**Hand-over after the visit: valve body pre-assembly station**

The customer builds hydraulic valves and wants a one-person assembly bench. The operator scans a valve body, oils it, presses in an insert, turns the body over and fits seals by hand. They expect to take 12 benches a year, each handling about 300 bodies a day on 250 days.

**The work**
- Valve body: 5 kg, 220 x 140 x 64 mm. It has a flat underside with two 10 mm locating holes, and a clamping boss on each long side with its top edge 34 mm above the underside.
- Pressing: 980 N over 80 mm of travel. The operator must feel a crooked insert before it is damaged.
- No single effort above 150 N.
- The operator stands, with the body resting 900 to 1,200 mm above the floor.
- Timed shots of oil at 1 bar, to either side of the body.
- Ten kinds of part within reach, in the customer's bins (205 x 300 x 80 mm), refilled from behind. Each shelf carries 15 kg.

**The place**
- Indoor hall, with oil drips. Supplies are 220 V single phase, 120 W at most, and air at 5 bar.
- Everything within 2.4 m wide, 2.1 m deep and 2.8 m high.
- At most 400 kg, for their pallet truck. Fully loaded, it must not tip at 10 degrees.
- Powered movements near the hands must stop when a hand is taken away, at an emergency stop and on power failure. A clamped body must not drop if air is lost.
- Parts change yearly, so their fitters must be able to rearrange the bench with hand tools.

**Price and making**
A middle-priced product: cost counts, but a stopped line costs them more. We are a small builder of special benches and jigs. A dozen a year pays for no moulds or dies, and we have no bay for welding and straightening large frames.

The designer's answer:

### What the forces ask for
Two loads govern: 980 N of pressing, and the operator who pulls too hard when an insert jams. I take that pull as 250 N. The third load is the 5 kg body hanging upside down. At 300 bodies a day, the press makes 75,000 strokes a year.

### A frame that can be rearranged
A welded tube frame would be stiff, but it needs a welding bay and can't be altered on site. I use anodised 6063 profile, 45 x 45 and 45 x 90 mm, sawn and drilled in jigs. Connectors, gussets and slot nuts all undo with hand keys.

Two racks of 560 mm stand beside a 400 mm opening. With four posts of 45 mm that makes 1,700 mm. Each rack has three shelves of two lanes, so twelve kinds of part. A single rack six shelves high, at the same 230 mm pitch, would put its top shelf's rail at 1,065 + 5 x 230 = 2,215 mm, out of reach.

The shelves are 1.5 mm aluminium sheet hung under 20 x 20 mm profiles and fall 10 degrees toward the operator. The worst load is 150 N in the rearmost bin, 445 mm behind the rear rail. If two profiles carry it, the stress is 150 x 445 / (2 x 710 mm³) = 47 MPa at the screw holes over that rail.

The worktop is a 15 mm 6061 plate under a 1.5 mm stainless skin that sheds oil. Five windows in the plate save about 15 kg.

### Pressing by hand, with feel
An air cylinder of 50 mm bore would give 980 N at 5 bar, but it hides a crooked insert and needs guarding on every stroke. A hand lever with rack and pinion gives feel.

The pinion has module 2 and 30 teeth, so its pitch radius is 30 mm. The middle of the knob is about 272 mm from the shaft, a ratio of 9. The lever swings 153 degrees for 80 mm. With 2.9 N m for the return spring and 2.2 for a second one, the hand needs (980 x 0.030 + 2.9 + 2.2) / 0.272 = 127 N, plus friction.

A 250 N pull gives about 2,200 N at the ram. The rack is cut in a round 25 mm ram, so the teeth meet over only 13.5 mm at the pitch line. Pinion tooth bending is then 2,200 / (13.5 x 2 x 0.36) = 226 MPa. The lever, 12 mm thick, sees 250 x 250 / 170 mm³ = 368 MPa where it leaves the hub. Both are heat-treated 42CrMo4, which yields above 650 MPa.

The torsion spring is wound by 100 degrees at the top, which gives 1.15 N m, or 38 N at the ram. The moving tool weighs about 3.7 kg, or 36 N, and would fall on the hands below if that spring broke. So a compression spring stands in a bore of the head and pushes up a yoke on the ram's top end, with 42 N at the top and 74 N at the bottom. Either spring holds the tool alone, even where the lever lies level and adds 15 N. At the top it leans back and takes off 5 N. A lever that comes back weakly shows that one is broken. A threaded collar sets the depth, and a switch sees its rim 0.3 mm before the stop.

The column is 60 x 70 mm aluminium, 215 mm behind the ram and 95 mm to its left. At 980 N its bending both ways opens the press by about 0.2 mm, before the worktop's own give.

### Turning the body over
Lifting and flipping 5 kg three hundred times a day is poor work. A cradle on a level axis between two cheeks does it with two handles. The axis lies 190 mm above the fixture base. Body and handles sweep a radius of about 139 mm, which leaves 51 mm to the base and 17 mm to the guide sleeve of the support described next.

The loaded cradle is top-heavy. The body alone gives 5 x 9.81 x 0.052 = 2.6 N m, and clamps and handles bring it to about 3.3. Two steel bars of 2.3 kg under the cradle's ends, outside its windows and 145 mm clear of the anvil described next, take up 2 x 2.3 x 9.81 x 0.044 = 2.0 N m. That leaves 1.3, top-heavy with the body and bottom-heavy without. A sprung vee shoe of phenolic laminate on a 100 mm disc holds it anywhere: two springs of 150 N at a friction of 0.25 give 2 x 212 x 0.25 x 0.05 = 5.3 N m. Turning it takes at most 6.6 N m, or 53 N with one hand. A plunger locks both end positions.

### A support that gets out of the way
The ram works 100 mm behind the cradle's axis. Unsupported, 980 N makes 98 N m, and the pin that stops the cradle level, 36 mm from the axis, would take 2.7 kN. A fixed post would block the turn. So a 50 mm steel anvil rises under the ram and sinks 125 mm.

Its 50 mm cylinder gives 982 N at 5 bar, less about 44 N of anvil weight, which alone doesn't hold the press. An 80 mm cylinder would, but only while it has pressure. I add a spring-applied rod lock of 2,000 N. Together they carry about 2,930 N against 2,200. Without air the lock alone carries 1,956 N: enough for pressing, but not for that pull, which needs a stronger lock.

### Holding the body
Two 25 mm cylinders push acetal jaws, which don't mark the bosses. A 20 degree ramp wedges the body onto three hardened pads, with an estimated 170 N a jaw. A round pin and a diamond pin locate it. Check valves at the closing ports hold the jaws shut if a tube is cut.

### Oil to either side
A nozzle fixed over the cradle would find the body's two faces 104 mm apart in height, before and after the turn. A hand-held dosing valve reaches both, and hangs in a holster over a drip well. About 97 N of air force lifts its needle against a 21 N spring, so it closes without air. A controller times the shot.

### How the pieces are made
At twelve benches a year I use saw, mill, lathe and laser. Plates are milled in few set-ups, with dowels at the press joints. The ram's two bush seats share one through bore, so they line up without adjustment. The cabinet, of folded 1 mm steel, is small enough to weld. Cylinders, bushes, air valves, controls and profile fittings are bought.

### Power, air and leads
Cord and hose enter through lockable shut-offs on the right. The cabinet stands in the rear of the base, and two conduits link it to the screen box. The clamps' tubes and switch leads pass through the cradle's hollow trunnions (13 mm bore) into a free loop, laid straight at half travel.

Jaws and anvil move only while two buttons about 0.8 m apart are held. When a hand lets go, closed-centre valves shut and the rod lock bites.

### Assembly and service
Base, feet and wired cabinet come first, then the worktop. The fixture is built aside with its anvil cylinder, which then goes down through a 150 mm hole in the worktop; the cylinder's flange measures 139 mm across its rounded corners. Press, racks, canopy, controls and piping follow. The return spring goes on slack and is wound afterwards with a hook spanner. The second spring is pushed down by hand under its yoke. Buttons on the fittings release trapped air.

### Check against the brief
- **Twelve a year, no moulds, dies or large welded frames:** met.
- **Space:** met. About 2.17 m wide with screen box and isolator, 1.89 m deep, 2.51 m high with the stack light.
- **Mass:** estimated at 350 kg, to be weighed; 10% more would still pass. Mains cord and air hose hang to about 70 mm above the floor, so they must be tied up before the pallet truck goes under.
- **Tipping:** to be tested. The shelves reach 630 mm behind the rear feet; I estimate 13 degrees fully loaded.
- **Body, 5 kg:** it fits between nest bars (228 mm) and open jaws (174 mm), and the ramps meet the bosses' 34 mm edge. Where holes and bosses lie must come from the customer's drawing. Clamping force is to be tested.
- **Pressing, 80 mm:** met. 980 N within 150 N of effort: 127 N plus friction, to be tested. Turning the cradle takes at most 53 N.
- **Feel:** direct through the gear; to be tried with crooked inserts.
- **Resting height:** met, 1,042 mm.
- **Parts:** twelve lanes, refilled from behind; met. Reach isn't shown: the outer lanes lie 646 mm from the middle and 420 mm behind the front edge, to be tried with a short operator. 15 kg a shelf: met, 47 MPa where 6063-T6 yields at 170.
- **Oil at 1 bar, either side:** provided; shot size to be tested.
- **Supplies:** 24 V x 3.7 A = 89 W, about 100 W at the plug; met. Air at 5 bar: met.
- **Oil drips:** not shown. The cabinet's top entries are sealed, but its end walls have open vents; to be tested with oil run over the worktop.
- **Stopping and air loss:** provided in valves, lock and relays; to be proved on the first bench.
- **300 bodies a day:** to be tested. The return spring reaches 32 x 2,900 / (π x 3.2³) = 900 MPa each stroke, so its life is the doubt. The swing from 360 to 900 MPa must be checked on the wire's fatigue diagram, and coils added, in a longer housing, if it fails. If it breaks, the second spring, which sees about 670 MPa in shear, keeps the 3.7 kg tool off the hands below.
- **Rearranging with hand tools:** met for racks and rails.
- **Price:** not costed; the parts list must be priced before release.

Two more weak spots stay open. Bins don't slide forward by themselves, since tan 10° is only 0.18; the next bin pushes them, or the operator pulls. The customer must say whether that will do; if not, the shelves need rollers. The twisting leads at the trunnions will wear and need inspection, at intervals still to be set from their maker's torsion life and 75,000 turns a year each way.

A third isn't cleared yet: oil on the brake disc. Without the two bars under it, the cradle would drift once friction falls below about 0.16, and swing the body onto the operator's hands. The 1.3 N m that they leave still needs a friction of 0.06, to be tried with an oiled disc.

design.py (build123d, millimetres) builds the pieces and their assembly, and ends with product, the parts list, where each made piece names the folder of its shop programs. Its other words: bodies: what moves as one, the first standing still; joins: how the copies of a body hold; joints: a tree, each at 0 in the pose drawn; after: joints that move first; stops: copies that meet at the end of a range; couples: gears, screws, belts and cables; springs: their two ends; cables: drawn only; order: each copy with the way it comes from, and how far; show: about six seconds of the product at work; carries: the load of its use; yearly: how many are made in a year; spec: the ratings, loads, sizes and flows of such a product; drives: what moves each axis; tools: tool points with their payload. Part 1 of 6:

FILE: design.py
"""Valve body pre-assembly station: a profile bench with sloped racks, a turning cradle, a rack press and an oil doser."""

import math
from contextlib import contextmanager

from build123d import *


RIGHT, BACK, UP = Vector(1, 0, 0), Vector(0, 1, 0), Vector(0, 0, 1)
LEFT, FRONT, DOWN = -RIGHT, -BACK, -UP
SIDES = (-1, 1)
ABOVE, BELOW = (Align.CENTER, Align.CENTER, Align.MIN), (Align.CENTER, Align.CENTER, Align.MAX)

# Metric fasteners: coarse and fine pitch, clearance hole, counterbore (diameter, depth), socket key
G18, G14, GAUGE_STUD = 9.73, 13.16, 8  # G1/8 and G1/4, ISO 228
PITCH = {G18: 0.907, G14: 1.337, 3: 0.5, 4: 0.7, 5: 0.8, 6: 1, 8: 1.25, 10: 1.5, 12: 1.75}
FINE = {8: 1, 10: 1, 12: 1, 16: 1.5, 18: 1, 20: 1.5}
CLEAR = {4: 4.5, 5: 5.5, 6: 6.6, 8: 9, 10: 11}
COUNTERBORE = {5: (10, 5.5), 6: (11, 7), 8: (15, 9), 10: (18, 11)}
KEY = {4: 3, 5: 4, 6: 5, 8: 6, 10: 8}
CAP_HEAD, BUTTON_HEAD = {5: 8.5, 6: 10, 8: 13, 10: 16}, {4: 7.6, 5: 9.5, 6: 10.5, 8: 14}
DOWEL, DOWEL_L, WASHER_T, LEAD_IN = 8, 30, 1.6, 0.5
DOWEL_HOLE = (DOWEL, DOWEL_L / 2 + 1)  # blind, for half a dowel

# Profile, 45 series with slot 10
P, HALF = 45, 22.5
PROFILE_R, CORE, LIP, PROFILE_WALL = 3, 10.2, 3, 1.6
SLOT = [(5.1, 23), (5.1, HALF - LIP), (10.2, HALF - LIP), (10.2, 11.6), (6.6, 8)]  # one flank, from the core's centre
CORNER_VOID = 9
MIDDLE_VOID = [(14.5, 6.6), (10.7, 10.4), (10.7, HALF - PROFILE_WALL)]  # a quarter
BARREL_D, BARREL_AT, BARREL_DEPTH = 13, 35, 34  # the connector's cross hole
ACCESS = 6  # key hole to each connector
HEAD_HOLE, SEAT_H = 13.5, HALF + SLOT[-1][1]  # lets an M8 head down to the lowest core, and that core's height
GUSSET, GUSSET_W, GUSSET_T, GUSSET_HOLE = 43, 42, 6, 25
CAP_T, CAP_PEG = 4, CORE + 0.06

# Base frame
WIDTH, DEPTH, FRAME_LOW, FRAME_TOP = 1700, 940, 105, 795
EDGE_X = WIDTH / 2 - HALF  # centre line of side rails and outer posts
LEG_L = FRAME_TOP - FRAME_LOW
LONG_L, SIDE_L, BAY_H, SPAN_L = WIDTH - 4 * P, DEPTH - 2 * P, LEG_L - 4 * P, WIDTH - 2 * P
BAY_FLOOR = FRAME_LOW + 2 * P
SIDE_POST_Y, BEAM_Y, CROSS_X = 360, DEPTH / 2, 150
BEARER_L = BEAM_Y - 2 * P
FOOT_PLATE, FOOT_PLATE_T, FOOT_IN, MID_FOOT_X, MID_FOOT_SCREWS = 135, 12, 67.5, -62, 70
FOOT_H, FOOT_D, FOOT_STUD = 28, 80, 100

# Lower bays
RED_BIN, RED_BIN_X, RED_BIN_Y, BIN_RIM = (420, 340, 150), -432.5, 220, 7
GUIDE_X = (RED_BIN_X - 242.5, RED_BIN_X + 242.5)
GUIDE_Y, GUIDE_L, GUIDE_SCREWS = 50, 400, (40, 330)
BIN_TRAY, BIN_TRAY_T, BIN_TRAY_Z, BIN_TRAY_SCREWS = (GUIDE_X[1] - GUIDE_X[0] - P, 380, 44), 1.5, 231, 280
TRAY_X, TRAY_Y, TRAY_RAIL_END = (140, 700), (77.5, 402.5), 47.5  # the screws of the rails under the tank tray, and the rails' length beyond them
TANK_TRAY, TANK_TRAY_T = (670, 390, 52), 5
TRAY_RAIL_L = TRAY_X[1] - TRAY_X[0] + 2 * TRAY_RAIL_END
MAT, MAT_AT = (330, 345, 2), (295, 240)
TANK_D, TANK_H, TANK_NECK, TANK_AT = 228, 270, 120, (585, 225)
TANK_INLET, TANK_OUTLET, TANK_STEM, TANK_SEAM = (22, -32), (0, 32), 30, 85
FRONT_TRAY_W, FRONT_TRAY_T, FRONT_TRAY_TOP, FRONT_TRAY_SCREWS = 285, 2, 789, (-EDGE_X, -680)
FRONT_TRAY_SPARES = (-754, -606)  # two open holes in the upper row
FRONT_TRAY = [(0, 0), (0, -175), (-112, -175), (-140, -48), (-152, -40)]  # y, z of back, floor, front and lip

# Cabinet and control box
BOX_T, BOX_RETURN, CLINCH_D, STANDOFF_D, STANDOFF_H = 1, 28, 6.4, 7.1, 12
CABINET, CABINET_Y = (1220, 300, 490), 470  # its depth and rear
CABINET_BEARER_X, CABINET_SCREW_X, CABINET_SCREW_Y = 560, 500, 700
BAY_X, COVER_SCREW_X = CABINET[0] / 4, 240  # the two compartments
COVER, COVER_EARTH = (CABINET[0] / 2 - 2, CABINET[2] - 4, 20), (0, -150)
GASKET_W, GASKET_T, GASKET_FITTED = 22, 3, 2
BACKPLATE, BACKPLATE_SCREWS, EARTH_AT = (520, 380, 2), (480, 340), (205, -165)
LOCK_WASHER_T, LUG_T, LUG_L = 1, 0.8, 21
SHELL_EARTH, FRAME_EARTH, PLATE_EARTH = (-300, 200), (-CROSS_X, 620), (-40, 620)
DIN_L, DIN_PITCH, DIN_SCREWS, DIN_H, DIN_STEP = 460, 190, 430, 7.5, 0.7  # top hat rail 35 x 7.5, EN 60715
GROMMET_D, CONDUIT_D = 50.5, 36  # M50 entries, EN 62444
CABINET_ENTRY, SECOND_ENTRY, CABINET_TOP_ENTRIES, STRAND_PITCH = (200, 400), (115, 400), (-100, 95), 8
ENTRY_SEALS = {  # for each diameter of lead, its places in the seal
    "Lead seal": {3: (0, 1, 2, 3, 4, 5, 7, 8, 10, 14, 15, 17, 18), 5: (6, 13), 6: (9, 12), 7: (11,)},
    "Tube seal": {4: (12, 13, 14, 15), 6: (0, 1, 2, 3, 8, 9)}, "Partition seal": {3: (1, 6), 5: (5, 9, 10)}}
DIN_UNITS = {  # compartment, rail, place along it, size
    "Breaker": (-1, 1, -185, (36, 85, 72)), "Power supply": (-1, 1, -140, (40, 125, 113)), "Safety relay": (-1, 1, -98, (22.5, 100, 115)),
    "Two hand relay": (-1, 1, -72, (22.5, 100, 115)), "Pick controller": (-1, 1, -39, (35, 90, 70)), "Ethernet switch": (-1, 1, -2, (30, 100, 75)),
    "PLC": (-1, 1, 110, (180, 100, 75)), "Terminal row": (-1, -1, 0, (380, 60, 45)),
    "Air service unit": (1, 1, 80, (120, 100, 80)), "Valve terminal": (1, -1, -120, (150, 90, 60))}
GLAND_X, GLAND_Y, GLAND_HOLE = 480, 150, 20.5  # mains on the left, air on the right
PLUG_X, PLUG_Y, MAINS_PLUG_D, AIR_PLUG_FLATS = (915, 875), DEPTH + 110, 34, 14  # where cord and hose end behind the bench
SUPPLY_Z, SUPPLY_SCREWS, ISOLATOR, ISOLATOR_GLANDS = 620, 64, (68, 112, 62), (30, 22)  # isolator and air shut-off, outside the right side frame
AIR_BLOCK, AIR_BRACKET_T, FILTER_BOWL = (50, 40, 46), 3, (36, 95)
VENTS, VENT, VENT_PITCH, VENT_AT = 6, (140, 4), 14, (130, 290)
CONTROL_BOX, CONTROL_Z, CONTROL_FROM, CONTROL_TURN = (560, 210, 440), 1365, 110, 17
DOOR_SPACER = 20  # the depth inside the control box's cover
ARM_FROM, ARM_L, ARM_PIVOT_Y, ARM_SCREWS, BOX_SCREW_X = 20, 650, 405, (42, 78), 200
ARM_BRACKET, ARM_BRACKET_T, ARM_BRACKET_SCREWS = (70, 110, 85), 6, (36, 68)
SCREEN, SCREEN_CUT, SCREEN_SCREWS, SCREEN_AT = (330, 210, 9), (300, 176), (280, 194), (25, 283)
SCREEN_GLASS, SCREEN_DEPTH = (262, 164), 45
BUTTONS = ("Red", "Black", "Amber", "Green", "Black", "Green", "Amber", "Black")
BUTTON_X, BUTTON_PITCH, BUTTON_Z, BUTTON_HOLE, BEZEL_H = -170, 60, 67, 22.3, 9  # 22 mm operators, IEC 60947-5-1
CONDUIT_X, CONDUIT_Y = (70, 155), 80

# Worktop
PLATE_T, SKIN_T, SKIN_DROP, PLATE_IN, SKIN_PLAY = 15, 1.5, 21.5, 2, 1.5
TOP = FRAME_TOP + PLATE_T + SKIN_T
PLATE_SCREWS = [(x, y) for x in (-650, 90, 650) for y in (HALF, DEPTH - HALF)]
PLATE_WINDOWS = [(0, 768, 210, 235), *[(s * x, *rest) for s in SIDES for x, *rest in ((525, 768, 510, 235), (470, 555, 340, 130))]]  # x, y and size, under the racks
CABLE_HOLES, CABLE_HOLE_D, ANVIL_HOLE_D = ((-755, 610), (95, 520), (755, 560)), 50, 150

# Posts, racks and canopy
POST_L, POST_Y, INNER_X = 1290, (442.5, DEPTH - HALF), 222.5
POST_X = (-EDGE_X, -INNER_X, INNER_X, EDGE_X)
POST_FACE = POST_Y[0] - HALF
RACK_X, RACK_L = (EDGE_X + INNER_X) / 2, round(EDGE_X - INNER_X - P)
TIER_Z, TIER_PITCH, TIERS, SLOPE = 1065, 230, 3, 10  # plain sheet shelves: a bin loaded at the rear pushes the others forward
TIER_RISE = (POST_Y[1] - POST_Y[0]) * math.tan(math.radians(SLOPE))
TIER_SPAN = (POST_Y[1] - POST_Y[0]) / math.cos(math.radians(SLOPE))
DECK, DECK_T, DECK_LIP = (510, 1100), 1.5, 16
LANE, LANE_GUIDE, LANE_GUIDE_IN = 242.5, 20, 8
DECK_BOLTS = (TIER_SPAN / 2, TIER_SPAN + 280, TIER_SPAN + 560)  # hang the deck from its guides, between the rails and behind them
BLUE_BIN, PART_TRAY = (205, 300, 80), (200, 280, 40)
BIN, TRAY = "Parts bin", "Parts tray"
STOCK = {(-1, 0): ([TRAY], [TRAY]), (-1, 1): ([BIN], [TRAY]), (-1, 2): ([BIN, BIN], []),  # by rack and tier: the left and the right lane
         (1, 0): ([BIN], [TRAY]), (1, 1): ([TRAY], []), (1, 2): ([BIN], [TRAY])}
LABEL, LABEL_X, PICK_X, PICK_W = (106, 40, 2), -22, 51.75, 40
CARD, CARD_OFF = (100, 108, 1), 12
CARDS = ((-INNER_X, 1635), (-INNER_X, 1390), (-INNER_X, 1162), (-EDGE_X, 1162), (INNER_X, 1702))
CENTRE_Z, CENTRE_X, CENTRE_ARM_L = 1005, 77, 350
CENTRE_TRAY, CENTRE_TRAY_T, CENTRE_TRAY_Y, CENTRE_SCREWS = (185, 560, 20), 1.5, 535, (60, 320)
CANOPY_Z = TOP + POST_L + HALF
CANOPY_Y, CANOPY_L = 144, 1496
CANOPY_RAILS = (CANOPY_Y + HALF, POST_Y[0], 680, POST_Y[1], CANOPY_Y + CANOPY_L - HALF)
PANEL_T, PANEL_SCREW_IN = 3, 120
SIDE_PANEL, SIDE_PANEL_Z, SIDE_PANEL_SCREWS = (POST_Y[1] - POST_Y[0] + P, 220), 1900, 160
JUNCTION, JUNCTION_Y, JUNCTION_SCREWS = (90, 90, 75), 545, 60
SIGN, SIGN_X, SIGN_SCREWS = (320, 58, 3), 500, 296
STACK_X, STACK_D, STACK_POLE, STACK_BASE, STACK_LENS, STACK_RING, STACK_SCREWS, STACK_LEAD = 768, 74, 74, 78, 54, 13, 44, 48
LAMP_L, LAMP_D, LAMP_SCREWS = 640, 26, 680
TOOL_RAIL, TOOL_RAIL_SCREWS, RAIL_STOP, HANGER_L, HANGERS = (-785, 85), (-740, -440, -120), 16, 52, 3
RAIL_STOP_FACE, RAIL_STOP_SCREWS = 12.8, (TOOL_RAIL[0] + RAIL_STOP / 2, TOOL_RAIL[1] - RAIL_STOP / 2)
DUCT, DUCT_SCREWS = (25, 300, 85), 200
STOP_BOX, STOP_Z, STOP_SCREWS, STOP_OFFSET, STOP_FEET = (76, 76, 56), 1278, 52, 27, 5
STATION, STATION_Z, STATION_SCREWS, STATION_PITCH = (52, 44, 96), 1648, 74, 37

# Turning fixture
AXIS_Y, AXIS_H = 200, 210
AXIS_Z = TOP + AXIS_H
BASE, BASE_Y, BASE_SCREWS = (466, 300, 20), 235, (390, 250)
BASE_TOP = TOP + BASE[2]
CHEEK_W, CHEEK_T, CHEEK_R, CHEEK_FOOT, CHEEK_SCREWS = 180, 20, 50, 40, 140
BEARING, BEARING_SEAT, BEARING_LIP = (20, 42, 12), 41.98, 36  # 6004 in an N7 seat
CRADLE, WINDOW, SIDE_WINDOW, SIDE_WINDOW_AT = (428, 260, 28), (90, 130), (86, 120), (123, -40)
GRIP, GRIP_AT, GRIP_KNOB_D, GRIP_STUD = (14, 100), (180, 20), 25, 14  # the two handles that turn the cradle
WEIGHT, WEIGHT_X, WEIGHT_SCREWS, WEIGHT_GRIP = (40, 130, 60), 190, 100, 25  # two bars under the cradle's ends take up 2.0 of the 3.3 N m by which it is top-heavy
DISC_D, DISC_T, TRUNNION_PILOT, TRUNNION_BORE, TRUNNION_SCREWS = 100, 12, 16, 13, 44
TRUNNION_DOWEL, TRUNNION_DOWEL_IN = -36, 8
DISC_GAP = (BASE[0] - CRADLE[0]) / 2 - DISC_T
INDEX_R, INDEX_TRAVEL, PLUNGER_THREAD, FLIP = 36, 8, 26, 180  # the top turns toward the operator
INDEX_BUSH, STOP_PIN, STOP_PLAY = (15, 8.1, DISC_T), (12, 32), 0.05  # DIN 179 and ISO 8734; at each stop a bush lies before the plunger
STOP_PIN_IN, STOP_PIN_FIT, STOP_PIN_SEAT = 17, STOP_PIN[0] + 0.01, STOP_PIN[0] - 0.02  # m6 in P7
BRAKE_W, BRAKE_T, BRAKE_H, BRAKE_GAP = 84, 18, 34, 2
SHOE_T, SHOE_FLOOR, SHOE_BACK, SHOE_LAND, SHOE_HOLE = 15, 54, 74, 4, DOWEL + 0.1  # floor and back lie so far under the axis
BRAKE_PINS, BRAKE_SPRINGS, BRAKE_SCREWS = 64, 16, [(s * 20, -100) for s in SIDES]
BRAKE_SPRING, BRAKE_SPRING_FREE, BRAKE_SPRING_COILS = (1.8, 12, 18), 25.5, 5  # 2 x 150 N on the vee brake with 5.3 N m; the cradle pulls with 1.3
PADS, ROUND_PIN_AT, DIAMOND_PIN_AT, PAD_H = ((0, 100), (-45, -90), (60, 30)), (-40, 90), (0, -100), 6  # a pad under the ram and one at each jaw
PRESSED_D, PIN_D, PIN_STRAIGHT, PIN_H = DOWEL + 0.03, 9.98, 2, 18  # the pins enter the valve body's 10 mm holes
PIN_LAND, PIN_ACROSS = 3, 7  # the diamond pin
PIN_TURN = math.degrees(math.atan2(DIAMOND_PIN_AT[0] - ROUND_PIN_AT[0], ROUND_PIN_AT[1] - DIAMOND_PIN_AT[1]))
NEST_BAR, NEST_BAR_Y, NEST_BAR_SCREWS = (140, 14, 16), 121, 100
CLAMP_X, CLAMP_Y, CLAMP_H, CLAMP_STROKE = 148, 60, 22, 25
CLAMP_E, CLAMP_LEN, CLAMP_TG, CLAMP_WH, CLAMP_PORT = 39.5, 64, 26, 6, 6  # ISO 21287, bore 25
GUIDE_BUSH_BORE, GUIDE_BUSH_D, GUIDE_BUSH_L = 8, 12, 12  # the bore closes to H7 when the bush is pressed in
JAW_GUIDE_D, JAW_GUIDE_L, JAW_GUIDE_HOLE = 7.94, 60, 7.85  # 5/16 inch ground bar, and the jaw's hole for its knurl
JAW_ROOF, JAW_NOSE, JAW_RAMP = 8, 12, 20  # the nose: thickness at its tip, overhang, and the slope under it
CLAMP_PORTS = (-CLAMP_PORT, CLAMP_PORT - CLAMP_LEN)
CLAMP_BRACKET, JAW, JAW_SPACER, JAW_GUIDES, JAW_PINS, JAW_SEAT = (80, 44, 15), (72, 49, 45), 10, 58, 18, 14

# Anvil
RAM_Y = 300
ANVIL_D, ANVIL_L, ANVIL_STROKE = 50, 215, 125  # set on its thread to touch the level cradle at the end of the stroke
COUPLING_D, COUPLING_L, COUPLING_NECK = 41, 60, 10  # the floating coupling, and the room for a lock nut at each of its ends
SLEEVE_D, SLEEVE_BORE, SLEEVE_UP, SLEEVE_DOWN, SLEEVE_FLANGE, SLEEVE_SCREW_R = 70, 55, 50, 40, (100, 6), 42.5
PILLAR_D, PILLAR_L, PILLAR_PITCH, LIFT_FLANGE = 16, 246, 84, (104, 15)
LIFT_LOCK = 70  # the rod lock in front of the cylinder: its 2000 N and the air's 930 carry a 250 N pull on the lever, which gives 2200
LIFT_E, LIFT_BODY, LIFT_CAP, LIFT_TG, LIFT_COLLAR, LIFT_WH, LIFT_AM = 65, 231 + LIFT_LOCK, 33, 46.5, 40, 37, 32  # ISO 15552, bore 50
LIFT_PORTS = (-LIFT_LOCK / 2, -LIFT_LOCK - LIFT_CAP / 2, LIFT_CAP / 2 - LIFT_BODY)
SMALL_ELBOW, OIL_ELBOW, LARGE_ELBOW = (5, 4, 8, 12, 18.5, 4), (5, 4, 8, 13, 21, 6), (G14, 7, 16, 14.5, 21, 6)  # thread, its length, flats, height, reach and tube
ELBOW_BODY = {4: 10.5, 6: 12.8}  # by tube
BRANCH_L = 14  # the pilot socket of the clamps' fittings

# Rack press
HEAD_Z, HEAD_W, HEAD_H, HEAD_NOSE, HEAD_TAIL, HEAD_NOSE_R = 1420, 70, 95, 30, 170, 25
HEAD_SCREWS, HEAD_DOWELS = [(y, z) for y in (110, 150) for z in (-28, 28)], (110, 150)
RAM_D, RAM_L, RAM_IN, RAM_THREAD_L, STROKE = 25, 250, 26, 33, 80  # the punch's shoulder ends 64 above the pads, on the body's top
RAM_BUSH, RAM_SEAT, BUFFER = (28, 20), (6.5, 3), (42, 26, 6)
RAM_BUSH_FIT = RAM_BUSH[0] + 0.04  # a wrapped bush to ISO 3547 in an H7 bore
MODULE, TEETH, PINION_W, BACKLASH, RACK_GAPS = 2, 30, 24, 0.12, range(-3, 17)
PINION_R = MODULE * TEETH / 2
RACK_Y = RAM_D / 2 - MODULE
PINION_Y = RACK_Y + PINION_R
GEAR_BORE, SHAFT_D, BUSH_D, BUSH_FLANGE = 66, 20, 26, 3
GEAR_WALL = PINION_W / 2 + BUSH_FLANGE
KEY_W, KEY_L, KEY_IN, KEY_OUT = 6, 20, 3.5, 2.8  # DIN 6885 A
HOUSING_D, HOUSING_L, HOUSING_BORE, RED_CAP_L, RED_CAP_SKIRT = 70, 38, 58, 32, 8
HOUSING_SEAT, WINDING_HOLE, WINDING_AT = (8.5, 3), 6, 12  # for the set screw, and for a hook spanner to DIN 1810 B
END_WASHER = (40, 5)
HUB_D, HUB_L, HUB_GAP = 50, 40, 0.5
SHAFT_ENDS = (-HEAD_W / 2 - HOUSING_L - HUB_GAP - RED_CAP_L, HEAD_W / 2 + HUB_GAP + HUB_L)
KEY_X = (SHAFT_ENDS[0] + 13, 0, SHAFT_ENDS[1] - HUB_L / 2)
LEVER_D, LEVER_L, LEVER_LEAN, LEVER_SPLAY, LEVER_AT, LEVER_FROM = 12, 254, 18, 8, 22, 11
LEVER_SOCKET, LEVER_SCREW_AT, LEVER_SEAT = LEVER_D + 0.05, 7, (6.5, 2)  # retaining compound fills the socket's play
KNOB_L, KNOB_THREAD = 56, 18
SPRING_WIRE, SPRING_R, SPRING_TURNS, SPRING_PITCH, SPRING_BEND, SPRING_LEG = 3.2, 25.5, 10, 3.4, 6, 10
SPRING_PRELOAD = 100  # degrees wound up with the ram at the top
ARBOR_D, ARBOR_BORE, ARBOR_L = 44, 20.2, 45.5
COLLAR_D, COLLAR_H, COLLAR_NECK = 58, 16, (42, 11)
GUIDE_PLATE_T, GUIDE_PLATE_SCREWS = 15, [(x, y) for x in (-21, 21) for y in (-14, 85)]
GUIDE_PLATE_DOWELS = ((25, 12), (0, 85))
ROD_D, ROD_L, ROD_X, ROD_Y, ROD_IN, LINEAR_BUSH_D, LINEAR_BUSH_L = 16, 186, 52, 35, 8, 28, 37
LINEAR_BUSH_SEAT = LINEAR_BUSH_D + 0.03  # for retaining compound
RAM_BLOCK, RAM_BLOCK_SCREWS, RAM_SET_SCREWS = (44, 46), 28, (7, 19)
RAM_BLOCK_TOP = HEAD_Z - HEAD_H / 2 - GUIDE_PLATE_T - BUFFER[2]
RAM_Z = RAM_BLOCK_TOP - RAM_IN
YOKE, HOLDING_AT, HOLDING_POCKET, HOLDING_PIN = (48, 166, 10), (-16, 130), (22, 75), (14, 100)
HOLDING_SPRING = (1.8, 20, RAM_Z + RAM_L - HEAD_Z - HEAD_H / 2 + HOLDING_POCKET[1])  # 42 N at the top and 74 at the bottom hold the tool if the return spring breaks
HOLDING_SPRING_FREE, HOLDING_SPRING_COILS = 290, 44
TOOL_PLATE, TOOL_PLATE_Y = (190, 90, 40), 15
TOOL_Z = RAM_BLOCK_TOP - RAM_BLOCK[1] - TOOL_PLATE[2]
PUNCH_L, PUNCH_SHANK, PUNCH_PILOT, PUNCH_SCREW = 90, (16, 24), 10, 15
PUNCH_GROOVE_D, PUNCH_GROOVE_AT = 7.5, 4
SWITCH_Y, SWITCH_SLOT, SWITCH_SCREWS, SWITCH_T, SWITCH_L, SWITCH_GAP = 50, 2, (24, 85), 1.5, 45, 1
SWITCH_Z = COLLAR_NECK[1] + 0.3  # the collar's rim reaches the switch's axis 0.3 before the stop
COLUMN, COLUMN_AT, COLUMN_SCREWS = (60, 70, 636), (-95, 515), (34, 44)
PRESS_FOOT, PRESS_FOOT_Y, PRESS_FOOT_SCREWS = (160, 150, 20), 530, (124, 110)
PRESS_ARM, PRESS_ARM_SCREW_X, PRESS_ARM_SCREWS = (65, 90, 245), -83, (30, 120, 210)
PRESS_ARM_DOWELS, COLUMN_DOWELS = (75, 165), [(0, s * 25) for s in SIDES]
FOOT_DOWELS = [(s * PRESS_FOOT_SCREWS[0] / 2, 0) for s in SIDES]
HANDLE_Y, HANDLE_Z, HANDLE_L, HANDLE_H = 410, 1295, 120, 42

# Dosing pen, measured up from the nozzle's tip
PEN_Y, PEN_Z, PEN_LIFT, NEEDLE_LIFT = 315, 1243, 95, 2
NOZZLE_L, SEAT_Z, ORIFICE, NEEDLE_D, NEEDLE_L = 35, 15, 1.5, 3, 135
PEN_STEM_D, PEN_SHOULDER, PEN_KNUCKLE_D, PEN_BODY_TOP, OIL_PORT_Z = 18, 90, 28, 120, 97
NEEDLE_GUIDE, NEEDLE_BORE, PEN_SPIGOT, NOZZLE_SPIGOT = (11, 6), 3.5, 11.5, 10.5
NOZZLE_TAPPED = NOZZLE_SPIGOT + 2
NOZZLE_NECK, BARREL_NECK, SEAL_DEPTH, SEAL_W = 8.5, 10.5, 1.25, 2  # rooms for O-rings of 1.5 cord, squeezed 17%
NOZZLE_SEAL_BORE, BARREL_SEAL_BORE = NOZZLE_NECK + 2 * SEAL_DEPTH, BARREL_NECK + 2 * SEAL_DEPTH
SEAL_LEAD, SEAL_LEAD_ANGLE, SEAL_LEAD_R = 1.5, 20, 0.3  # lead-in of these bores, ISO 3601-2
SEAL_LAND_PLAY = 0.15  # a land on each spigot keeps the O-ring beyond the lead-in
SEAL_END = SEAL_LEAD + SEAL_W
PORT_FACE_D, OIL_PORT, AIR_PORT = 10, (1.2, 8.5), (1.4, 6.5)  # M5; depths of spot face and thread
PEN_BARREL, PEN_BORE, PEN_FLOOR, AIR_PORT_Z = (22, 110), 16, 20, 10
PISTON_H, PISTON_STEM, PEN_CAP = 14, (9, 57), (9, 6)
PEN_SPRING = (1.2, 13, PEN_BARREL[1] - PEN_CAP[0] - PEN_FLOOR - 1 - PISTON_H)  # wire, outside, fitted length
PEN_SPRING_FREE, PEN_SPRING_COILS = 100, 20
PEN_SWITCH, PEN_SWITCH_Z = (14, 10, 24), 145
HOLSTER_W, HOLSTER_SPINE, HOLSTER_Z, HOLSTER_ARMS, HOLSTER_SCREWS = 32, 12, 1215, (25, 18), (48, 78)

# On the worktop
STAND, STAND_AT, STAND_LEG, STAND_LEGS, STAND_SCREWS = (175, 90, 10), (-395, 160), (14, 142), (155, 68), 90
SPOOL_D, SPOOL_Z, SPOOL_IN, SPOOL_RELIEF, GAUGE_BUSH = 16, 25, 85, 17, (22, 76)
GAUGE_BUSH_FIT = GAUGE_BUSH[0] - 0.04  # set in retaining compound, so that its bore stays as ground
GAUGE_BLOCK, GAUGE_FACE_T, GAUGE_SCREWS, GAUGE_SCREW_Z = (124, 44, 74), 3, (104, 28), 48
GAUGE_SWITCH_X = SPOOL_IN - GAUGE_BLOCK[0] / 2 - 1  # it sees the spool's end 1 before the bottom
MANDREL, PEG, PEG_AT = (16, 45), (16, 60), (-288, 50)
REGULATOR_AT, REGULATOR_SCREWS, REGULATOR_H, BONNET_H = (-715, 520), 84, 70, 56
REGULATOR_PORTS, FITTING_L = [(s * 15, 31, 35) for s in SIDES], 16
DISPENSER, DISPENSER_FEET, DISPENSER_GAUGE_X, DISPENSER_AT = (236, 170, 68), 8, -73, (570, 580)
SCANNER_BASE, SCANNER_FALL, SCANNER_AT = (116, 250, 38), 12, (495, 175)


# ---------------------------------------------------------------- features

def at(point, z=UP, x=None):
    """A place at the point, with its z axis (and x axis) along the given ways."""
    return Location(Plane(Vector(point), x_dir=x, z_dir=z))


def spots(normal, *points):
    """Places for features on a face that looks along normal."""
    return Locations(*[at(point, normal) for point in points])


def grid(dx, dy, x=0, y=0):
    return [(x + i * dx / 2, y + j * dy / 2) for i in SIDES for j in SIDES]


def bore(d, depth):
    Cylinder(d / 2, depth, align=BELOW, mode=Mode.SUBTRACT)


def seat(d, depth):
    """A fitted bore with a lead-in."""
    bore(d, depth)
    Cone(d / 2, d / 2 + LEAD_IN, LEAD_IN, align=BELOW, mode=Mode.SUBTRACT)


def tapped(m, depth, pitch=None):
    """A blind tapped hole, drilled three pitches deeper than its thread."""
    pitch = pitch or PITCH[m]
    bore(m, depth)
    bore(m - pitch, depth + 3 * pitch)


def counterbored(m, through):
    bore(CLEAR[m], through)
    bore(*COUNTERBORE[m])


def countersunk(m, through):
    bore(CLEAR[m], through)
    Cone(CLEAR[m] / 2, 1.12 * m, 1.12 * m - CLEAR[m] / 2, align=BELOW, mode=Mode.SUBTRACT)


def block(xs, ys, zs, mode=Mode.ADD):
    """A box between two x, two y and two z."""
    with Locations(tuple(sum(span) / 2 for span in (xs, ys, zs))):
        Box(*(abs(b - a) for a, b in (xs, ys, zs)), mode=mode)


def hexagon(flats, height, z=0, mode=Mode.ADD):
    with BuildSketch(Plane.XY.offset(z)) as section:
        RegularPolygon(flats / 2, 6, major_radius=False)
    extrude(section.sketch, height, mode=mode)


def turned(*points, mode=Mode.ADD):
    """Revolves the outline of (radius, z) points about Z."""
    with BuildSketch(Plane.XZ) as section:
        Polygon(*points, align=None)
    revolve(section.sketch, Axis.Z, mode=mode)


def ring(outer, inner, z0, z1, edge=0.5):
    """A turned ring, or a disc if inner is 0, with its edges broken."""
    r, i = outer / 2, inner / 2
    hollow = [(i + edge, z1), (i, z1 - edge), (i, z0 + edge), (i + edge, z0)] if inner else [(0, z1), (0, z0)]
    turned((r - edge, z0), (r, z0 + edge), (r, z1 - edge), (r - edge, z1), *hollow)


def folded(plane, points, t, radius=None):
    """The section of a bent sheet. The points run along one face, with the metal on their left."""
    radius, points = radius or t, [Vector(p) for p in points]
    ways = [(b - a).normalized() for a, b in zip(points, points[1:])]
    lefts = [Vector(-way.Y, way.X) for way in [ways[0], *ways, ways[-1]]]
    other = [p + (a + b) * (t / (1 + a.dot(b))) for p, a, b in zip(points, lefts, lefts[1:])]
    with BuildSketch(plane) as section:
        Polygon(*points, *other[::-1], align=None)
        for p, q, a, b in zip(points[1:], other[1:], ways, ways[1:]):
            inside, outside = (q, p) if a.cross(b).Z > 0 else (p, q)
            fillet(section.vertices().sort_by_distance(inside)[0], radius)
            fillet(section.vertices().sort_by_distance(outside)[0], radius + t)
    return section.sketch


def pan(length, width, height, t, radius=None):
    """A sheet with its four edges folded up and its corners relieved; its underside is z = 0."""
    relief = (radius or t) + 2 * t
    for plane, across, along in ((Plane.XZ, length, width), (Plane.YZ, width, length)):
        section = folded(plane, [(-across / 2, height), (-across / 2, 0), (across / 2, 0), (across / 2, height)], t, radius)
        extrude(section, along / 2 - relief, both=True)


def round_corners(sheet, t, radius, *ends):
    """Rounds a folded sheet's two free corners at each of the given points."""
    for end in ends:
        across = sheet.edges().filter_by(GeomType.LINE).filter_by(lambda edge: abs(edge.length - t) < 0.01)
        fillet(across.sort_by_distance(end)[:2], radius)


def panel(width, height, t, holes=(), d=CLEAR[5], corner=3):
    """A flat cut piece on z = 0 with round holes."""
    with BuildSketch() as outline:
        RectangleRounded(width, height, corner)
        if holes:
            with Locations(*holes):
                Circle(d / 2, mode=Mode.SUBTRACT)
    extrude(outline.sketch, t)


def keyway(z0, z1):
    block((0, SHAFT_D / 2 + KEY_OUT), (-KEY_W / 2, KEY_W / 2), (z0, z1), Mode.SUBTRACT)


def coil_spring(wire, outer, length):
    with BuildPart() as spring:
        Cylinder(outer / 2, length, align=ABOVE)
        Hole(outer / 2 - wire)
    return spring.part


def strand(k):
    """The place of the k-th lead in a grommet or seal."""
    return Vector(k % 4 - 1.5, k // 4 - 1.5) * STRAND_PITCH


# ---------------------------------------------------------------- profiles

def profile_section(double=False):
    """45 x 45, or 45 x 90 with its long side along x."""
    cores = (-HALF, HALF) if double else (0,)
    width = P * len(cores)
    with BuildSketch() as section:
        RectangleRounded(width, P, PROFILE_R)
        with Locations(*[(x, 0) for x in cores]):
            Circle(CORE / 2, mode=Mode.SUBTRACT)
        faces = [(x, turn) for x in cores for turn in (0, 180)] + [(cores[0], 90), (cores[-1], -90)]
        with Locations(*[Location((x, 0), turn) for x, turn in faces]):
            Polygon(*SLOT[::-1], *[(-x, y) for x, y in SLOT], align=None, mode=Mode.SUBTRACT)
        with GridLocations(width - 2 * PROFILE_WALL - CORNER_VOID, P - 2 * PROFILE_WALL - CORNER_VOID, 2, 2):
            RectangleRounded(CORNER_VOID, CORNER_VOID, 1.4, mode=Mode.SUBTRACT)
        if double:
            upper = MIDDLE_VOID + [(-x, y) for x, y in MIDDLE_VOID[::-1]]
            Polygon(*upper, *[(-x, -y) for x, y in upper], align=None, mode=Mode.SUBTRACT)
    return section.sketch


def profile(length, double=False, ends=(0, 1), across_x=(), across_y=(), d=ACCESS):
    """A length of profile along z, with barrel holes from -y at its joined ends, and holes of d across its cores."""
    cores = (-HALF, HALF) if double else (0,)
    with BuildPart() as bar:
        extrude(profile_section(double), length)
        if ends:
            with spots(FRONT, *[(x, -HALF, length - BARREL_AT if end else BARREL_AT) for x in cores for end in ends]):
                bore(BARREL_D, BARREL_DEPTH)
        if across_x:
            with spots(RIGHT, *[(cores[-1] + HALF, 0, z) for z in across_x]):
                bore(d, P * len(cores))
        if across_y:
            with spots(FRONT, *[(x, -HALF, z) for x in cores for z in across_y]):
                bore(d, P)
    return bar.part


def long_rail(members):
    """A front or rear rail of the base; members: the x of what abuts its inner face."""
    return profile(LONG_L, True, across_x=[LONG_L / 2 + s * HALF for s in SIDES], across_y=[LONG_L / 2 + x for x in members])


def make_corner_leg():
    rails = (HALF, P + HALF, LEG_L - P - HALF, LEG_L - HALF)
    return profile(LEG_L, True, ends=(), across_x=rails, across_y=rails)


def make_front_floor_rail():
    return long_rail(GUIDE_X + TRAY_X)


def make_rear_floor_rail():
    return long_rail([s * CABINET_BEARER_X for s in SIDES])


def make_top_rail():
    return long_rail([s * CROSS_X for s in SIDES])


def make_side_rail():
    return profile(SIDE_L, True, across_x=[SIDE_POST_Y - P], across_y=[BEAM_Y - P + s * HALF for s in SIDES])


def make_centre_leg():
    return profile(BAY_H, True)


def make_floor_beam():
    return profile(SPAN_L, True, across_x=[SPAN_L / 2 + x for x in (*GUIDE_X, *TRAY_X, -CABINET_BEARER_X, CABINET_BEARER_X)])


def make_bearer():
    return profile(BEARER_L)


def make_side_post():
    return profile(BAY_H)


def make_cross_member():
    return profile(SIDE_L)


def screwed_down(length, places, double=False):
    """A profile that lies on its +x side, where M8 screws bear on its lowest core."""
    height = 2 * P if double else P
    with BuildPart() as bar:
        add(profile(length, double, ends=(), across_x=places, d=CLEAR[8]))
        with spots(LEFT, *[(-height / 2, 0, z) for z in places]):
            bore(HEAD_HOLE, height - SEAT_H - 6)
    return bar.part


def make_bin_guide():
    return screwed_down(GUIDE_L, GUIDE_SCREWS, double=True)


def make_tray_rail():
    return screwed_down(TRAY_RAIL_L, (TRAY_RAIL_END, TRAY_RAIL_L - TRAY_RAIL_END))


def make_front_post():
    return profile(POST_L, ends=(), across_x=[TIER_Z + k * TIER_PITCH - TOP for k in range(TIERS + 1)])


def make_rear_post():
    return profile(POST_L, ends=(), across_x=[CENTRE_Z - TOP, *[TIER_Z + TIER_RISE + k * TIER_PITCH - TOP for k in range(TIERS)]])


def make_rack_rail():
    return profile(RACK_L)


def make_centre_rail():
    return profile(2 * INNER_X - P, across_x=[INNER_X - HALF + CENTRE_X])


def make_centre_arm():
    return profile(CENTRE_ARM_L, ends=(1,))


def make_canopy_side():
    return profile(CANOPY_L, ends=(), across_x=[y - CANOPY_Y for y in CANOPY_RAILS])


def make_canopy_rail():
    return profile(SPAN_L)


def make_box_arm():
    return profile(ARM_L, ends=())


def lane_guide_section():
    """20 x 20 profile with slot 6."""
    flank = [(3.1, 10.5), (3.1, 8.2), (5.5, 8.2), (5.5, 6.6), (2.9, 4)]
    with BuildSketch() as section:
        RectangleRounded(LANE_GUIDE, LANE_GUIDE, 1.5)
        Circle(2.1, mode=Mode.SUBTRACT)
        with PolarLocations(0, 4):
            Polygon(*flank[::-1], *[(-x, y) for x, y in flank], align=None, mode=Mode.SUBTRACT)
    return section.sketch


def make_lane_guide():
    first = HALF - LANE_GUIDE_IN
    with BuildPart() as guide:
        extrude(lane_guide_section(), DECK[1] - LANE_GUIDE_IN)
        with spots(FRONT, *[(0, -LANE_GUIDE / 2, z) for z in [first + y for y in (0, TIER_SPAN, *DECK_BOLTS)]]):
            bore(CLEAR[5], LANE_GUIDE)
    return guide.part


# ---------------------------------------------------------------- plates, trays and panels

def make_corner_foot_plate():
    with BuildPart() as plate:
        with BuildSketch() as outline:
            Polygon((0, 0), (FOOT_PLATE, 0), (FOOT_PLATE, P), (P, FOOT_PLATE), (0, FOOT_PLATE), align=None)
            fillet(outline.vertices(), 3)
        extrude(amount=-FOOT_PLATE_T)
        with Locations((FOOT_PLATE - HALF, HALF), (HALF, FOOT_PLATE - HALF)):
            bore(CLEAR[8], FOOT_PLATE_T)
        with Locations((FOOT_IN, FOOT_IN)):
            bore(12, FOOT_PLATE_T)  # tapped M12
    return plate.part


def make_middle_foot_plate():
    with BuildPart() as plate:
        with BuildSketch():
            with Locations((0, P)):
                RectangleRounded(MID_FOOT_SCREWS + 30, 2 * P, 3)
        extrude(amount=-FOOT_PLATE_T)
        with Locations(*[(s * MID_FOOT_SCREWS / 2, HALF) for s in SIDES]):
            bore(CLEAR[8], FOOT_PLATE_T)
        with Locations((0, FOOT_IN)):
            bore(12, FOOT_PLATE_T)  # tapped M12
    return plate.part


def worktop_threads():
    """The places of the worktop's tapped holes, by thread size."""
    gussets = [(x, y + way * (HALF + GUSSET_HOLE)) for x in POST_X for y, way in zip(POST_Y, (1, -1))]
    return {10: grid(*PRESS_FOOT_SCREWS, COLUMN_AT[0], PRESS_FOOT_Y),
            8: [*gussets, *grid(*BASE_SCREWS, 0, BASE_Y), PEG_AT],
            6: [(x + s * pitch / 2, y) for (x, y), pitch in ((STAND_AT, STAND_SCREWS), (REGULATOR_AT, REGULATOR_SCREWS)) for s in SIDES]}


BASE_DOWELS = [(s * BASE_SCREWS[0] / 2, BASE_Y) for s in SIDES]
WORKTOP_DOWELS = BASE_DOWELS + [(COLUMN_AT[0] + x, PRESS_FOOT_Y + y) for x, y in FOOT_DOWELS]


def worktop_openings(t):
    with Locations(*CABLE_HOLES):
        bore(CABLE_HOLE_D, t)
    with Locations((0, RAM_Y)):
        bore(ANVIL_HOLE_D, t)


def make_top_plate():
    with BuildPart() as plate:
        with BuildSketch():
            with Locations((0, DEPTH / 2)):
                RectangleRounded(WIDTH - 2 * PLATE_IN, DEPTH - 2 * PLATE_IN, 3)
            for x, y, *size in PLATE_WINDOWS:
                with Locations((x, y)):
                    RectangleRounded(*size, 30, mode=Mode.SUBTRACT)
        extrude(amount=-PLATE_T)
        worktop_openings(PLATE_T)
        for m, places in worktop_threads().items():
            with Locations(*places):
                bore(m, PLATE_T)
        with Locations(*WORKTOP_DOWELS):
            bore(DOWEL, PLATE_T)
        with Locations(PLATE_EARTH):
            bore(5, PLATE_T)  # tapped M5
        with Locations(*PLATE_SCREWS):
            countersunk(8, PLATE_T)
    return plate.part


def make_worktop_skin():
    """Modelled upside down, as it lies on the brake: its outer face is z = 0."""
    with BuildPart() as skin:
        pan(WIDTH + 2 * (SKIN_PLAY + SKIN_T), DEPTH + 2 * (SKIN_PLAY + SKIN_T), SKIN_DROP, SKIN_T, 2)
        holes = [(CLEAR[m], place) for m, places in worktop_threads().items() for place in places]
        holes += [(CLEAR[DOWEL], place) for place in WORKTOP_DOWELS] + [(CABLE_HOLE_D, place) for place in CABLE_HOLES] + [(ANVIL_HOLE_D, (0, RAM_Y))]
        with BuildSketch():
            for d, (x, y) in holes:
                with Locations((x, DEPTH / 2 - y)):
                    Circle(d / 2)
        extrude(amount=SKIN_T, mode=Mode.SUBTRACT)
    return skin.part


FRONT_TRAY_HOLES = [(x, FRAME_TOP - z) for x in FRONT_TRAY_SCREWS for z in (HALF, P + HALF)]


def make_front_tray():
    with BuildPart() as tray:
        extrude(folded(Plane.YZ, FRONT_TRAY[::-1], FRONT_TRAY_T, 3), FRONT_TRAY_W, dir=RIGHT)
        round_corners(tray, FRONT_TRAY_T, 8, (FRONT_TRAY_W / 2, *FRONT_TRAY[-1]))
        with spots(BACK, *[(x + WIDTH / 2, 0, z - FRONT_TRAY_TOP) for x, z in FRONT_TRAY_HOLES + [(x, FRAME_TOP - HALF) for x in FRONT_TRAY_SPARES]]):
            bore(CLEAR[5], FRONT_TRAY_T)
    return tray.part


def make_bin_tray():
    width, length, height = BIN_TRAY
    with BuildPart() as tray:
        extrude(folded(Plane.XZ, [(-width / 2, height), (-width / 2, 0), (width / 2, 0), (width / 2, height)], BIN_TRAY_T), length / 2, both=True)
        with spots(RIGHT, *[(width / 2, s * BIN_TRAY_SCREWS / 2, BAY_FLOOR + P + HALF - BIN_TRAY_Z) for s in SIDES]):
            bore(CLEAR[5], width)
    return tray.part


def tray_sheet(length, width):
    """One of the five sheets that are cemented into the oil-tight tray under the tank."""
    with BuildPart() as sheet:
        Box(length, width, TANK_TRAY_T, align=ABOVE)
    return sheet.part


def make_tank_tray_floor():
    return tray_sheet(*TANK_TRAY[:2])


def make_tank_tray_side():
    return tray_sheet(TANK_TRAY[0], TANK_TRAY[2] - TANK_TRAY_T)


def make_tank_tray_end():
    return tray_sheet(TANK_TRAY[1] - 2 * TANK_TRAY_T, TANK_TRAY[2] - TANK_TRAY_T)


def make_drip_mat():
    with BuildPart() as mat:
        panel(*MAT, corner=8)
    return mat.part


def make_shelf_deck():
    """Its origin lies on the front rail's slot."""
    with BuildPart() as deck:
        extrude(folded(Plane.YZ, [(-HALF, DECK_LIP), (-HALF, 0), (DECK[1] - HALF, 0)], DECK_T), DECK[0] / 2, both=True)
        round_corners(deck, DECK_T, 5, (0, -HALF, DECK_LIP), (0, DECK[1] - HALF, 0))
        with Locations(*[(0, y) for y in (0, TIER_SPAN, *DECK_BOLTS)]):
            with GridLocations(LANE, 0, 3, 1):
                Hole(CLEAR[5] / 2)
    return deck.part


def make_centre_tray():
    width, length, drop = CENTRE_TRAY
    with BuildPart() as tray:
        extrude(folded(Plane.YZ, [(0, -drop), (0, 0), (length, 0), (length, -drop)], CENTRE_TRAY_T, 2), width / 2, both=True)
        with Locations(*[(0, y) for y in CENTRE_SCREWS]):
            Hole(CLEAR[5] / 2)
    return tray.part


CANOPY_PANELS = ((CANOPY_Y, POST_Y[1]), (POST_Y[1], CANOPY_Y + CANOPY_L))


def canopy_panel(y0, y1):
    """Its holes are a size up, so that it can swell with the warmth."""
    panel(WIDTH, y1 - y0 - 1, PANEL_T, grid(2 * EDGE_X, y1 - y0 - 2 * PANEL_SCREW_IN), CLEAR[6])


def make_front_canopy_panel():
    with BuildPart() as roof:
        canopy_panel(*CANOPY_PANELS[0])
        with Locations((STACK_X, CANOPY_RAILS[0] - sum(CANOPY_PANELS[0]) / 2)):
            with GridLocations(STACK_SCREWS, 0, 2, 1):
                Hole(CLEAR[5] / 2)
            with Locations((0, STACK_LEAD)):
                Hole(6)
    return roof.part


def make_rear_canopy_panel():
    with BuildPart() as roof:
        canopy_panel(*CANOPY_PANELS[1])
    return roof.part


def make_side_panel():
    box = [(JUNCTION_Y - sum(POST_Y) / 2, s * JUNCTION_SCREWS / 2) for s in SIDES]
    with BuildPart() as side:
        panel(*SIDE_PANEL, PANEL_T, grid(POST_Y[1] - POST_Y[0], SIDE_PANEL_SCREWS) + box)
    return side.part


def make_sign():
    with BuildPart() as sign:
        panel(*SIGN, [(s * SIGN_SCREWS / 2, 0) for s in SIDES])
    return sign.part


def make_job_card():
    with BuildPart() as card:
        panel(*CARD)
    return card.part


# ---------------------------------------------------------------- cabinet and control box

def wrap(size):
    """Bottom, front and top of an enclosure in one sheet, with a return flange for the cover above and below. The front is y = 0."""
    width, depth, height = size
    extrude(folded(Plane.YZ, [(depth, height - BOX_RETURN), (depth, height), (0, height), (0, 0), (depth, 0), (depth, BOX_RETURN)], BOX_T), width / 2, both=True)


def cover_screws(size, centres):
    """The x and z of the cover screws in the return flanges."""
    return [p for x in centres for p in grid(2 * COVER_SCREW_X, size[2] - BOX_RETURN + 4, x, size[2] / 2)]


CABINET_COVER_SCREWS = cover_screws(CABINET, (-BAY_X, BAY_X))
CONTROL_COVER_SCREWS = cover_screws(CONTROL_BOX, (0,))
STANDOFFS = [p for s in SIDES for p in grid(*BACKPLATE_SCREWS, s * BAY_X, CABINET[2] / 2)]
CABINET_FEET = [(s * x, y) for s in SIDES for x, y in ((CABINET_SCREW_X, BEAM_Y + HALF), (CABINET_BEARER_X, CABINET_SCREW_Y))]

def make_cabinet_shell():
    _, depth, height = CABINET
    with BuildPart() as shell:
        wrap(CABINET)
        with spots(BACK, *[(x, depth, z) for x, z in CABINET_COVER_SCREWS]):
            bore(CLINCH_D, BOX_T)
        with spots(FRONT, *[(x, 0, z) for x, z in STANDOFFS]):
            bore(STANDOFF_D, BOX_T)
        with spots(DOWN, *[(x, y - CABINET_Y, 0) for x, y in CABINET_FEET]):
            bore(CLEAR[5], BOX_T)
        with Locations(*[(x, CABINET_ENTRY[0], height) for x in CABINET_TOP_ENTRIES]):
            bore(GROMMET_D, BOX_T)
        with Locations((*SHELL_EARTH, height)):
            bore(CLINCH_D, BOX_T)
        with spots(DOWN, *[(s * GLAND_X, GLAND_Y, 0) for s in SIDES]):
            bore(GLAND_HOLE, BOX_T)
    return shell.part


def cabinet_wall(entries, flange, vents=True):
    """An end or the partition; x runs to the rear and y up. The covers land on its flange, which is folded so far along z."""
    _, depth, height = CABINET
    corner = [(depth - 10, 0), (depth, 0), (depth, flange)] if flange > 0 else [(depth, BOX_T + flange), (depth, BOX_T), (depth - 10, BOX_T)]
    with BuildPart() as wall:
        with BuildSketch():
            with Locations(((depth - BOX_T) / 2, height / 2)):
                RectangleRounded(depth - 3 * BOX_T, height - 2 * BOX_T, 2)
            with Locations(*entries):
                Circle(GROMMET_D / 2, mode=Mode.SUBTRACT)
            if vents:
                with Locations(VENT_AT):
                    with GridLocations(0, VENT_PITCH, 1, VENTS):
                        SlotOverall(*VENT, mode=Mode.SUBTRACT)
        extrude(amount=BOX_T)
        extrude(folded(Plane.XZ.offset(-height / 2), corner, BOX_T), height / 2 - BOX_RETURN - 0.3, both=True)
    return wall.part


def make_left_cabinet_wall():
    return cabinet_wall([CABINET_ENTRY, SECOND_ENTRY], BOX_RETURN)


def make_right_cabinet_wall():
    return cabinet_wall([CABINET_ENTRY], -BOX_RETURN)


def make_cabinet_partition():
    return cabinet_wall([CABINET_ENTRY], 2 * BOX_RETURN, vents=False)


COVER_HOLES = [(x, z - CABINET[2] / 2) for x, z in cover_screws(CABINET, (0,))]


def make_cabinet_cover():
    """Its edges are folded outward, and its face lies on the gasket."""
    with BuildPart() as cover:
        pan(*COVER, BOX_T)
        with Locations(*COVER_HOLES):
            Hole(CLEAR[5] / 2)
        with Locations(COVER_EARTH):
            Hole(CLINCH_D / 2)
    return cover.part


def make_cover_gasket():
    width, height = (size - 4 * BOX_T for size in COVER[:2])
    with BuildPart() as gasket:
        panel(width, height, GASKET_T, COVER_HOLES)
        with BuildSketch():
            RectangleRounded(width - 2 * GASKET_W, height - 2 * GASKET_W, 3)
        extrude(amount=GASKET_T, mode=Mode.SUBTRACT)
    return gasket.part


BACKPLATE_NUTS = [*grid(DIN_SCREWS, DIN_PITCH), EARTH_AT]


def make_backplate():
    with BuildPart() as plate:
        panel(*BACKPLATE, grid(*BACKPLATE_SCREWS))
        with Locations(*BACKPLATE_NUTS):
            Hole(CLINCH_D / 2)
    return plate.part


def make_control_shell():
    _, depth, height = CONTROL_BOX
    with BuildPart() as shell:
        wrap(CONTROL_BOX)
        with BuildSketch(Plane.XZ):
            with Locations(SCREEN_AT):
                RectangleRounded(*SCREEN_CUT, 2)
                with GridLocations(*SCREEN_SCREWS, 2, 2):
                    Circle(CLEAR[4] / 2)
            with Locations(*[(BUTTON_X + k * BUTTON_PITCH, BUTTON_Z) for k in range(len(BUTTONS))]):
                Circle(BUTTON_HOLE / 2)
        extrude(amount=-BOX_T, mode=Mode.SUBTRACT)
        with spots(BACK, *[(x, depth, z) for x, z in CONTROL_COVER_SCREWS]):
            bore(CLINCH_D, BOX_T)
        with Locations(*[(s * BOX_SCREW_X, HALF, height) for s in SIDES]):
            bore(CLEAR[8], height)
        with spots(DOWN, *[(x, CONDUIT_Y, 0) for x in CONDUIT_X]):
            bore(GROMMET_D, BOX_T)
    return shell.part


def make_control_end():
    _, depth, height = CONTROL_BOX
    with BuildPart() as end:
        with BuildSketch():
            with Locations((depth / 2, height / 2)):
                RectangleRounded(depth - 2 * BOX_T, height - 2 * BOX_T, 2)
        extrude(amount=BOX_T)
    return end.part


def make_control_cover():
    """A shallow pan, whose rim meets the box in a seam."""
    with BuildPart() as cover:
        pan(CONTROL_BOX[0], CONTROL_BOX[2], DOOR_SPACER + BOX_T, BOX_T)
        with Locations(*[(x, z - CONTROL_BOX[2] / 2) for x, z in CONTROL_COVER_SCREWS]):
            Hole(CLEAR[5] / 2)
    return cover.part


def make_arm_bracket():
    """Carries a box arm on the post; its holes serve the upper and the lower arm. The arm lies against z = 0."""
    width, reach, height = ARM_BRACKET
    turn = math.radians(CONTROL_TURN)
    with BuildPart() as bracket:
        extrude(folded(Plane.YZ, [(-reach, 0), (0, 0), (0, height)], ARM_BRACKET_T, 8), width / 2, both=True)
        for side in SIDES:
            block((side * (HALF - 0.5), side * width), (-20, 0), (0, height), Mode.SUBTRACT)
        with spots(DOWN, *[(side * s * math.sin(turn), ARM_PIVOT_Y - POST_FACE - s * math.cos(turn), 0) for s in ARM_SCREWS for side in SIDES]):
            bore(CLEAR[8], ARM_BRACKET_T)
        with spots(BACK, *[(0, 0, z) for z in ARM_BRACKET_SCREWS]):
            bore(CLEAR[8], ARM_BRACKET_T)
    return bracket.part


# ---------------------------------------------------------------- turning fixture

def make_fixture_base():
    """Its origin lies on the worktop, under the cradle's axis."""
    width, length, t = BASE
    anvil = RAM_Y - AXIS_Y
    with BuildPart() as base:
        with BuildSketch():
            with Locations((0, BASE_Y - AXIS_Y)):
                RectangleRounded(width, length, 4)
        extrude(amount=t)
        with Locations((0, anvil, t)):
            seat(SLEEVE_D, t)
            with PolarLocations(SLEEVE_SCREW_R, 4):
                tapped(5, 12)
            with GridLocations(PILLAR_PITCH, PILLAR_PITCH, 2, 2):
                counterbored(8, t)
        with Locations((0, BASE_Y - AXIS_Y, t)):
            with GridLocations(*BASE_SCREWS, 2, 2):
                counterbored(8, t)
        with Locations(*[(x, y - AXIS_Y, t) for x, y in BASE_DOWELS]):
            bore(DOWEL, t)
        for side in SIDES:
            with spots(RIGHT * side, *[(side * width / 2, s * CHEEK_SCREWS / 2, t / 2) for s in SIDES]):
                tapped(8, 18)
            with spots(RIGHT * side, (side * width / 2, 0, t / 2)):
                seat(*DOWEL_HOLE)
    return base.part


def cheek():
    """What both cheeks share. The origin is the bearing's centre on the inner face; z points outward and y up."""
    foot = Vector(CHEEK_W / 2, CHEEK_FOOT - AXIS_H)
    lean = math.atan2(foot.Y, foot.X) + math.acos(CHEEK_R / foot.length)
    x, y = CHEEK_R * math.cos(lean), CHEEK_R * math.sin(lean)
    with BuildSketch() as outline:
        with BuildLine():
            Polyline((-x, y), (-foot.X, foot.Y), (-foot.X, -AXIS_H), (foot.X, -AXIS_H), foot, (x, y))
            ThreePointArc((x, y), (0, CHEEK_R), (-x, y))
        make_face()
    extrude(outline.sketch, CHEEK_T, dir=UP)
    with spots(DOWN, (0, 0, 0)):
        seat(BEARING_SEAT, BEARING[2])
        bore(BEARING_LIP, CHEEK_T)
    with Locations((0, BASE[2] / 2 - AXIS_H, CHEEK_T)):
        bore(DOWEL, CHEEK_T)
        with GridLocations(CHEEK_SCREWS, 0, 2, 1):
            counterbored(8, CHEEK_T)


def make_stop_cheek():
    with BuildPart() as side:
        cheek()
        with spots(DOWN, (0, -INDEX_R)):
            seat(STOP_PIN_SEAT, STOP_PIN_IN)
            bore(CLEAR[6], CHEEK_T)  # for a drift
        with spots(DOWN, *BRAKE_SCREWS):
            tapped(6, 11)
    return side.part


def make_index_cheek():
    with BuildPart() as side:
        cheek()
        with Locations((0, -INDEX_R, CHEEK_T)):
            bore(16, CHEEK_T)  # tapped M16 x 1.5 for the index plunger
        with Locations((INDEX_R, 0, CHEEK_T)):
            bore(8, CHEEK_T)  # tapped M8 x 1 for the proximity switch
    return side.part


def trunnion():
    """Pilot, disc, shoulder and hollow journal; z = 0 bears on the cradle's end."""
    pilot, disc, journal, hole = TRUNNION_PILOT / 2 - 0.01, DISC_D / 2, BEARING[0] / 2, TRUNNION_BORE / 2
    shoulder = DISC_T + DISC_GAP
    end = shoulder + CHEEK_T
    turned((hole, -5.5), (hole + 0.5, -6), (pilot - 0.5, -6), (pilot, -5.5), (pilot, 0), (disc - 0.5, 0), (disc, 0.5), (disc, DISC_T - 1), (disc - 1, DISC_T),
           (journal + 3, DISC_T), (journal + 3, shoulder), (journal, shoulder), (journal, end - 1), (journal - 1, end), (hole + 1.5, end), (hole, end - 1.5))
    with Locations(*[(s * TRUNNION_SCREWS / 2, 0, DISC_T) for s in SIDES]):
        counterbored(6, DISC_T)
    with spots(DOWN, (TRUNNION_DOWEL, 0, 0)):
        bore(DOWEL, TRUNNION_DOWEL_IN + 1)


def make_index_trunnion():
    with BuildPart() as disc:
        trunnion()
        with Locations(*[(0, s * INDEX_R, DISC_T) for s in SIDES]):
            seat(INDEX_BUSH[0], DISC_T)
        with Locations((INDEX_R, 0, DISC_T)):
            bore(5, DISC_T)  # tapped M5 for the screw whose head the proximity switch sees when the cradle is level
    return disc.part


def make_stop_trunnion():
    short = math.degrees(STOP_PLAY / INDEX_R)
    with BuildPart() as disc:
        trunnion()
        with BuildSketch():
            SlotArc(CenterArc((0, 0), INDEX_R, short - 90, FLIP - 2 * short, mode=Mode.PRIVATE), STOP_PIN[0] + 2 * STOP_PLAY)
        extrude(amount=DISC_T, mode=Mode.SUBTRACT)
    return disc.part


def brake_row(pitch, y):
    """Two places in the shoe's middle plane, in the stop cheek's frame."""
    return [(s * pitch / 2, y, SHOE_T / 2 - BRAKE_T) for s in SIDES]
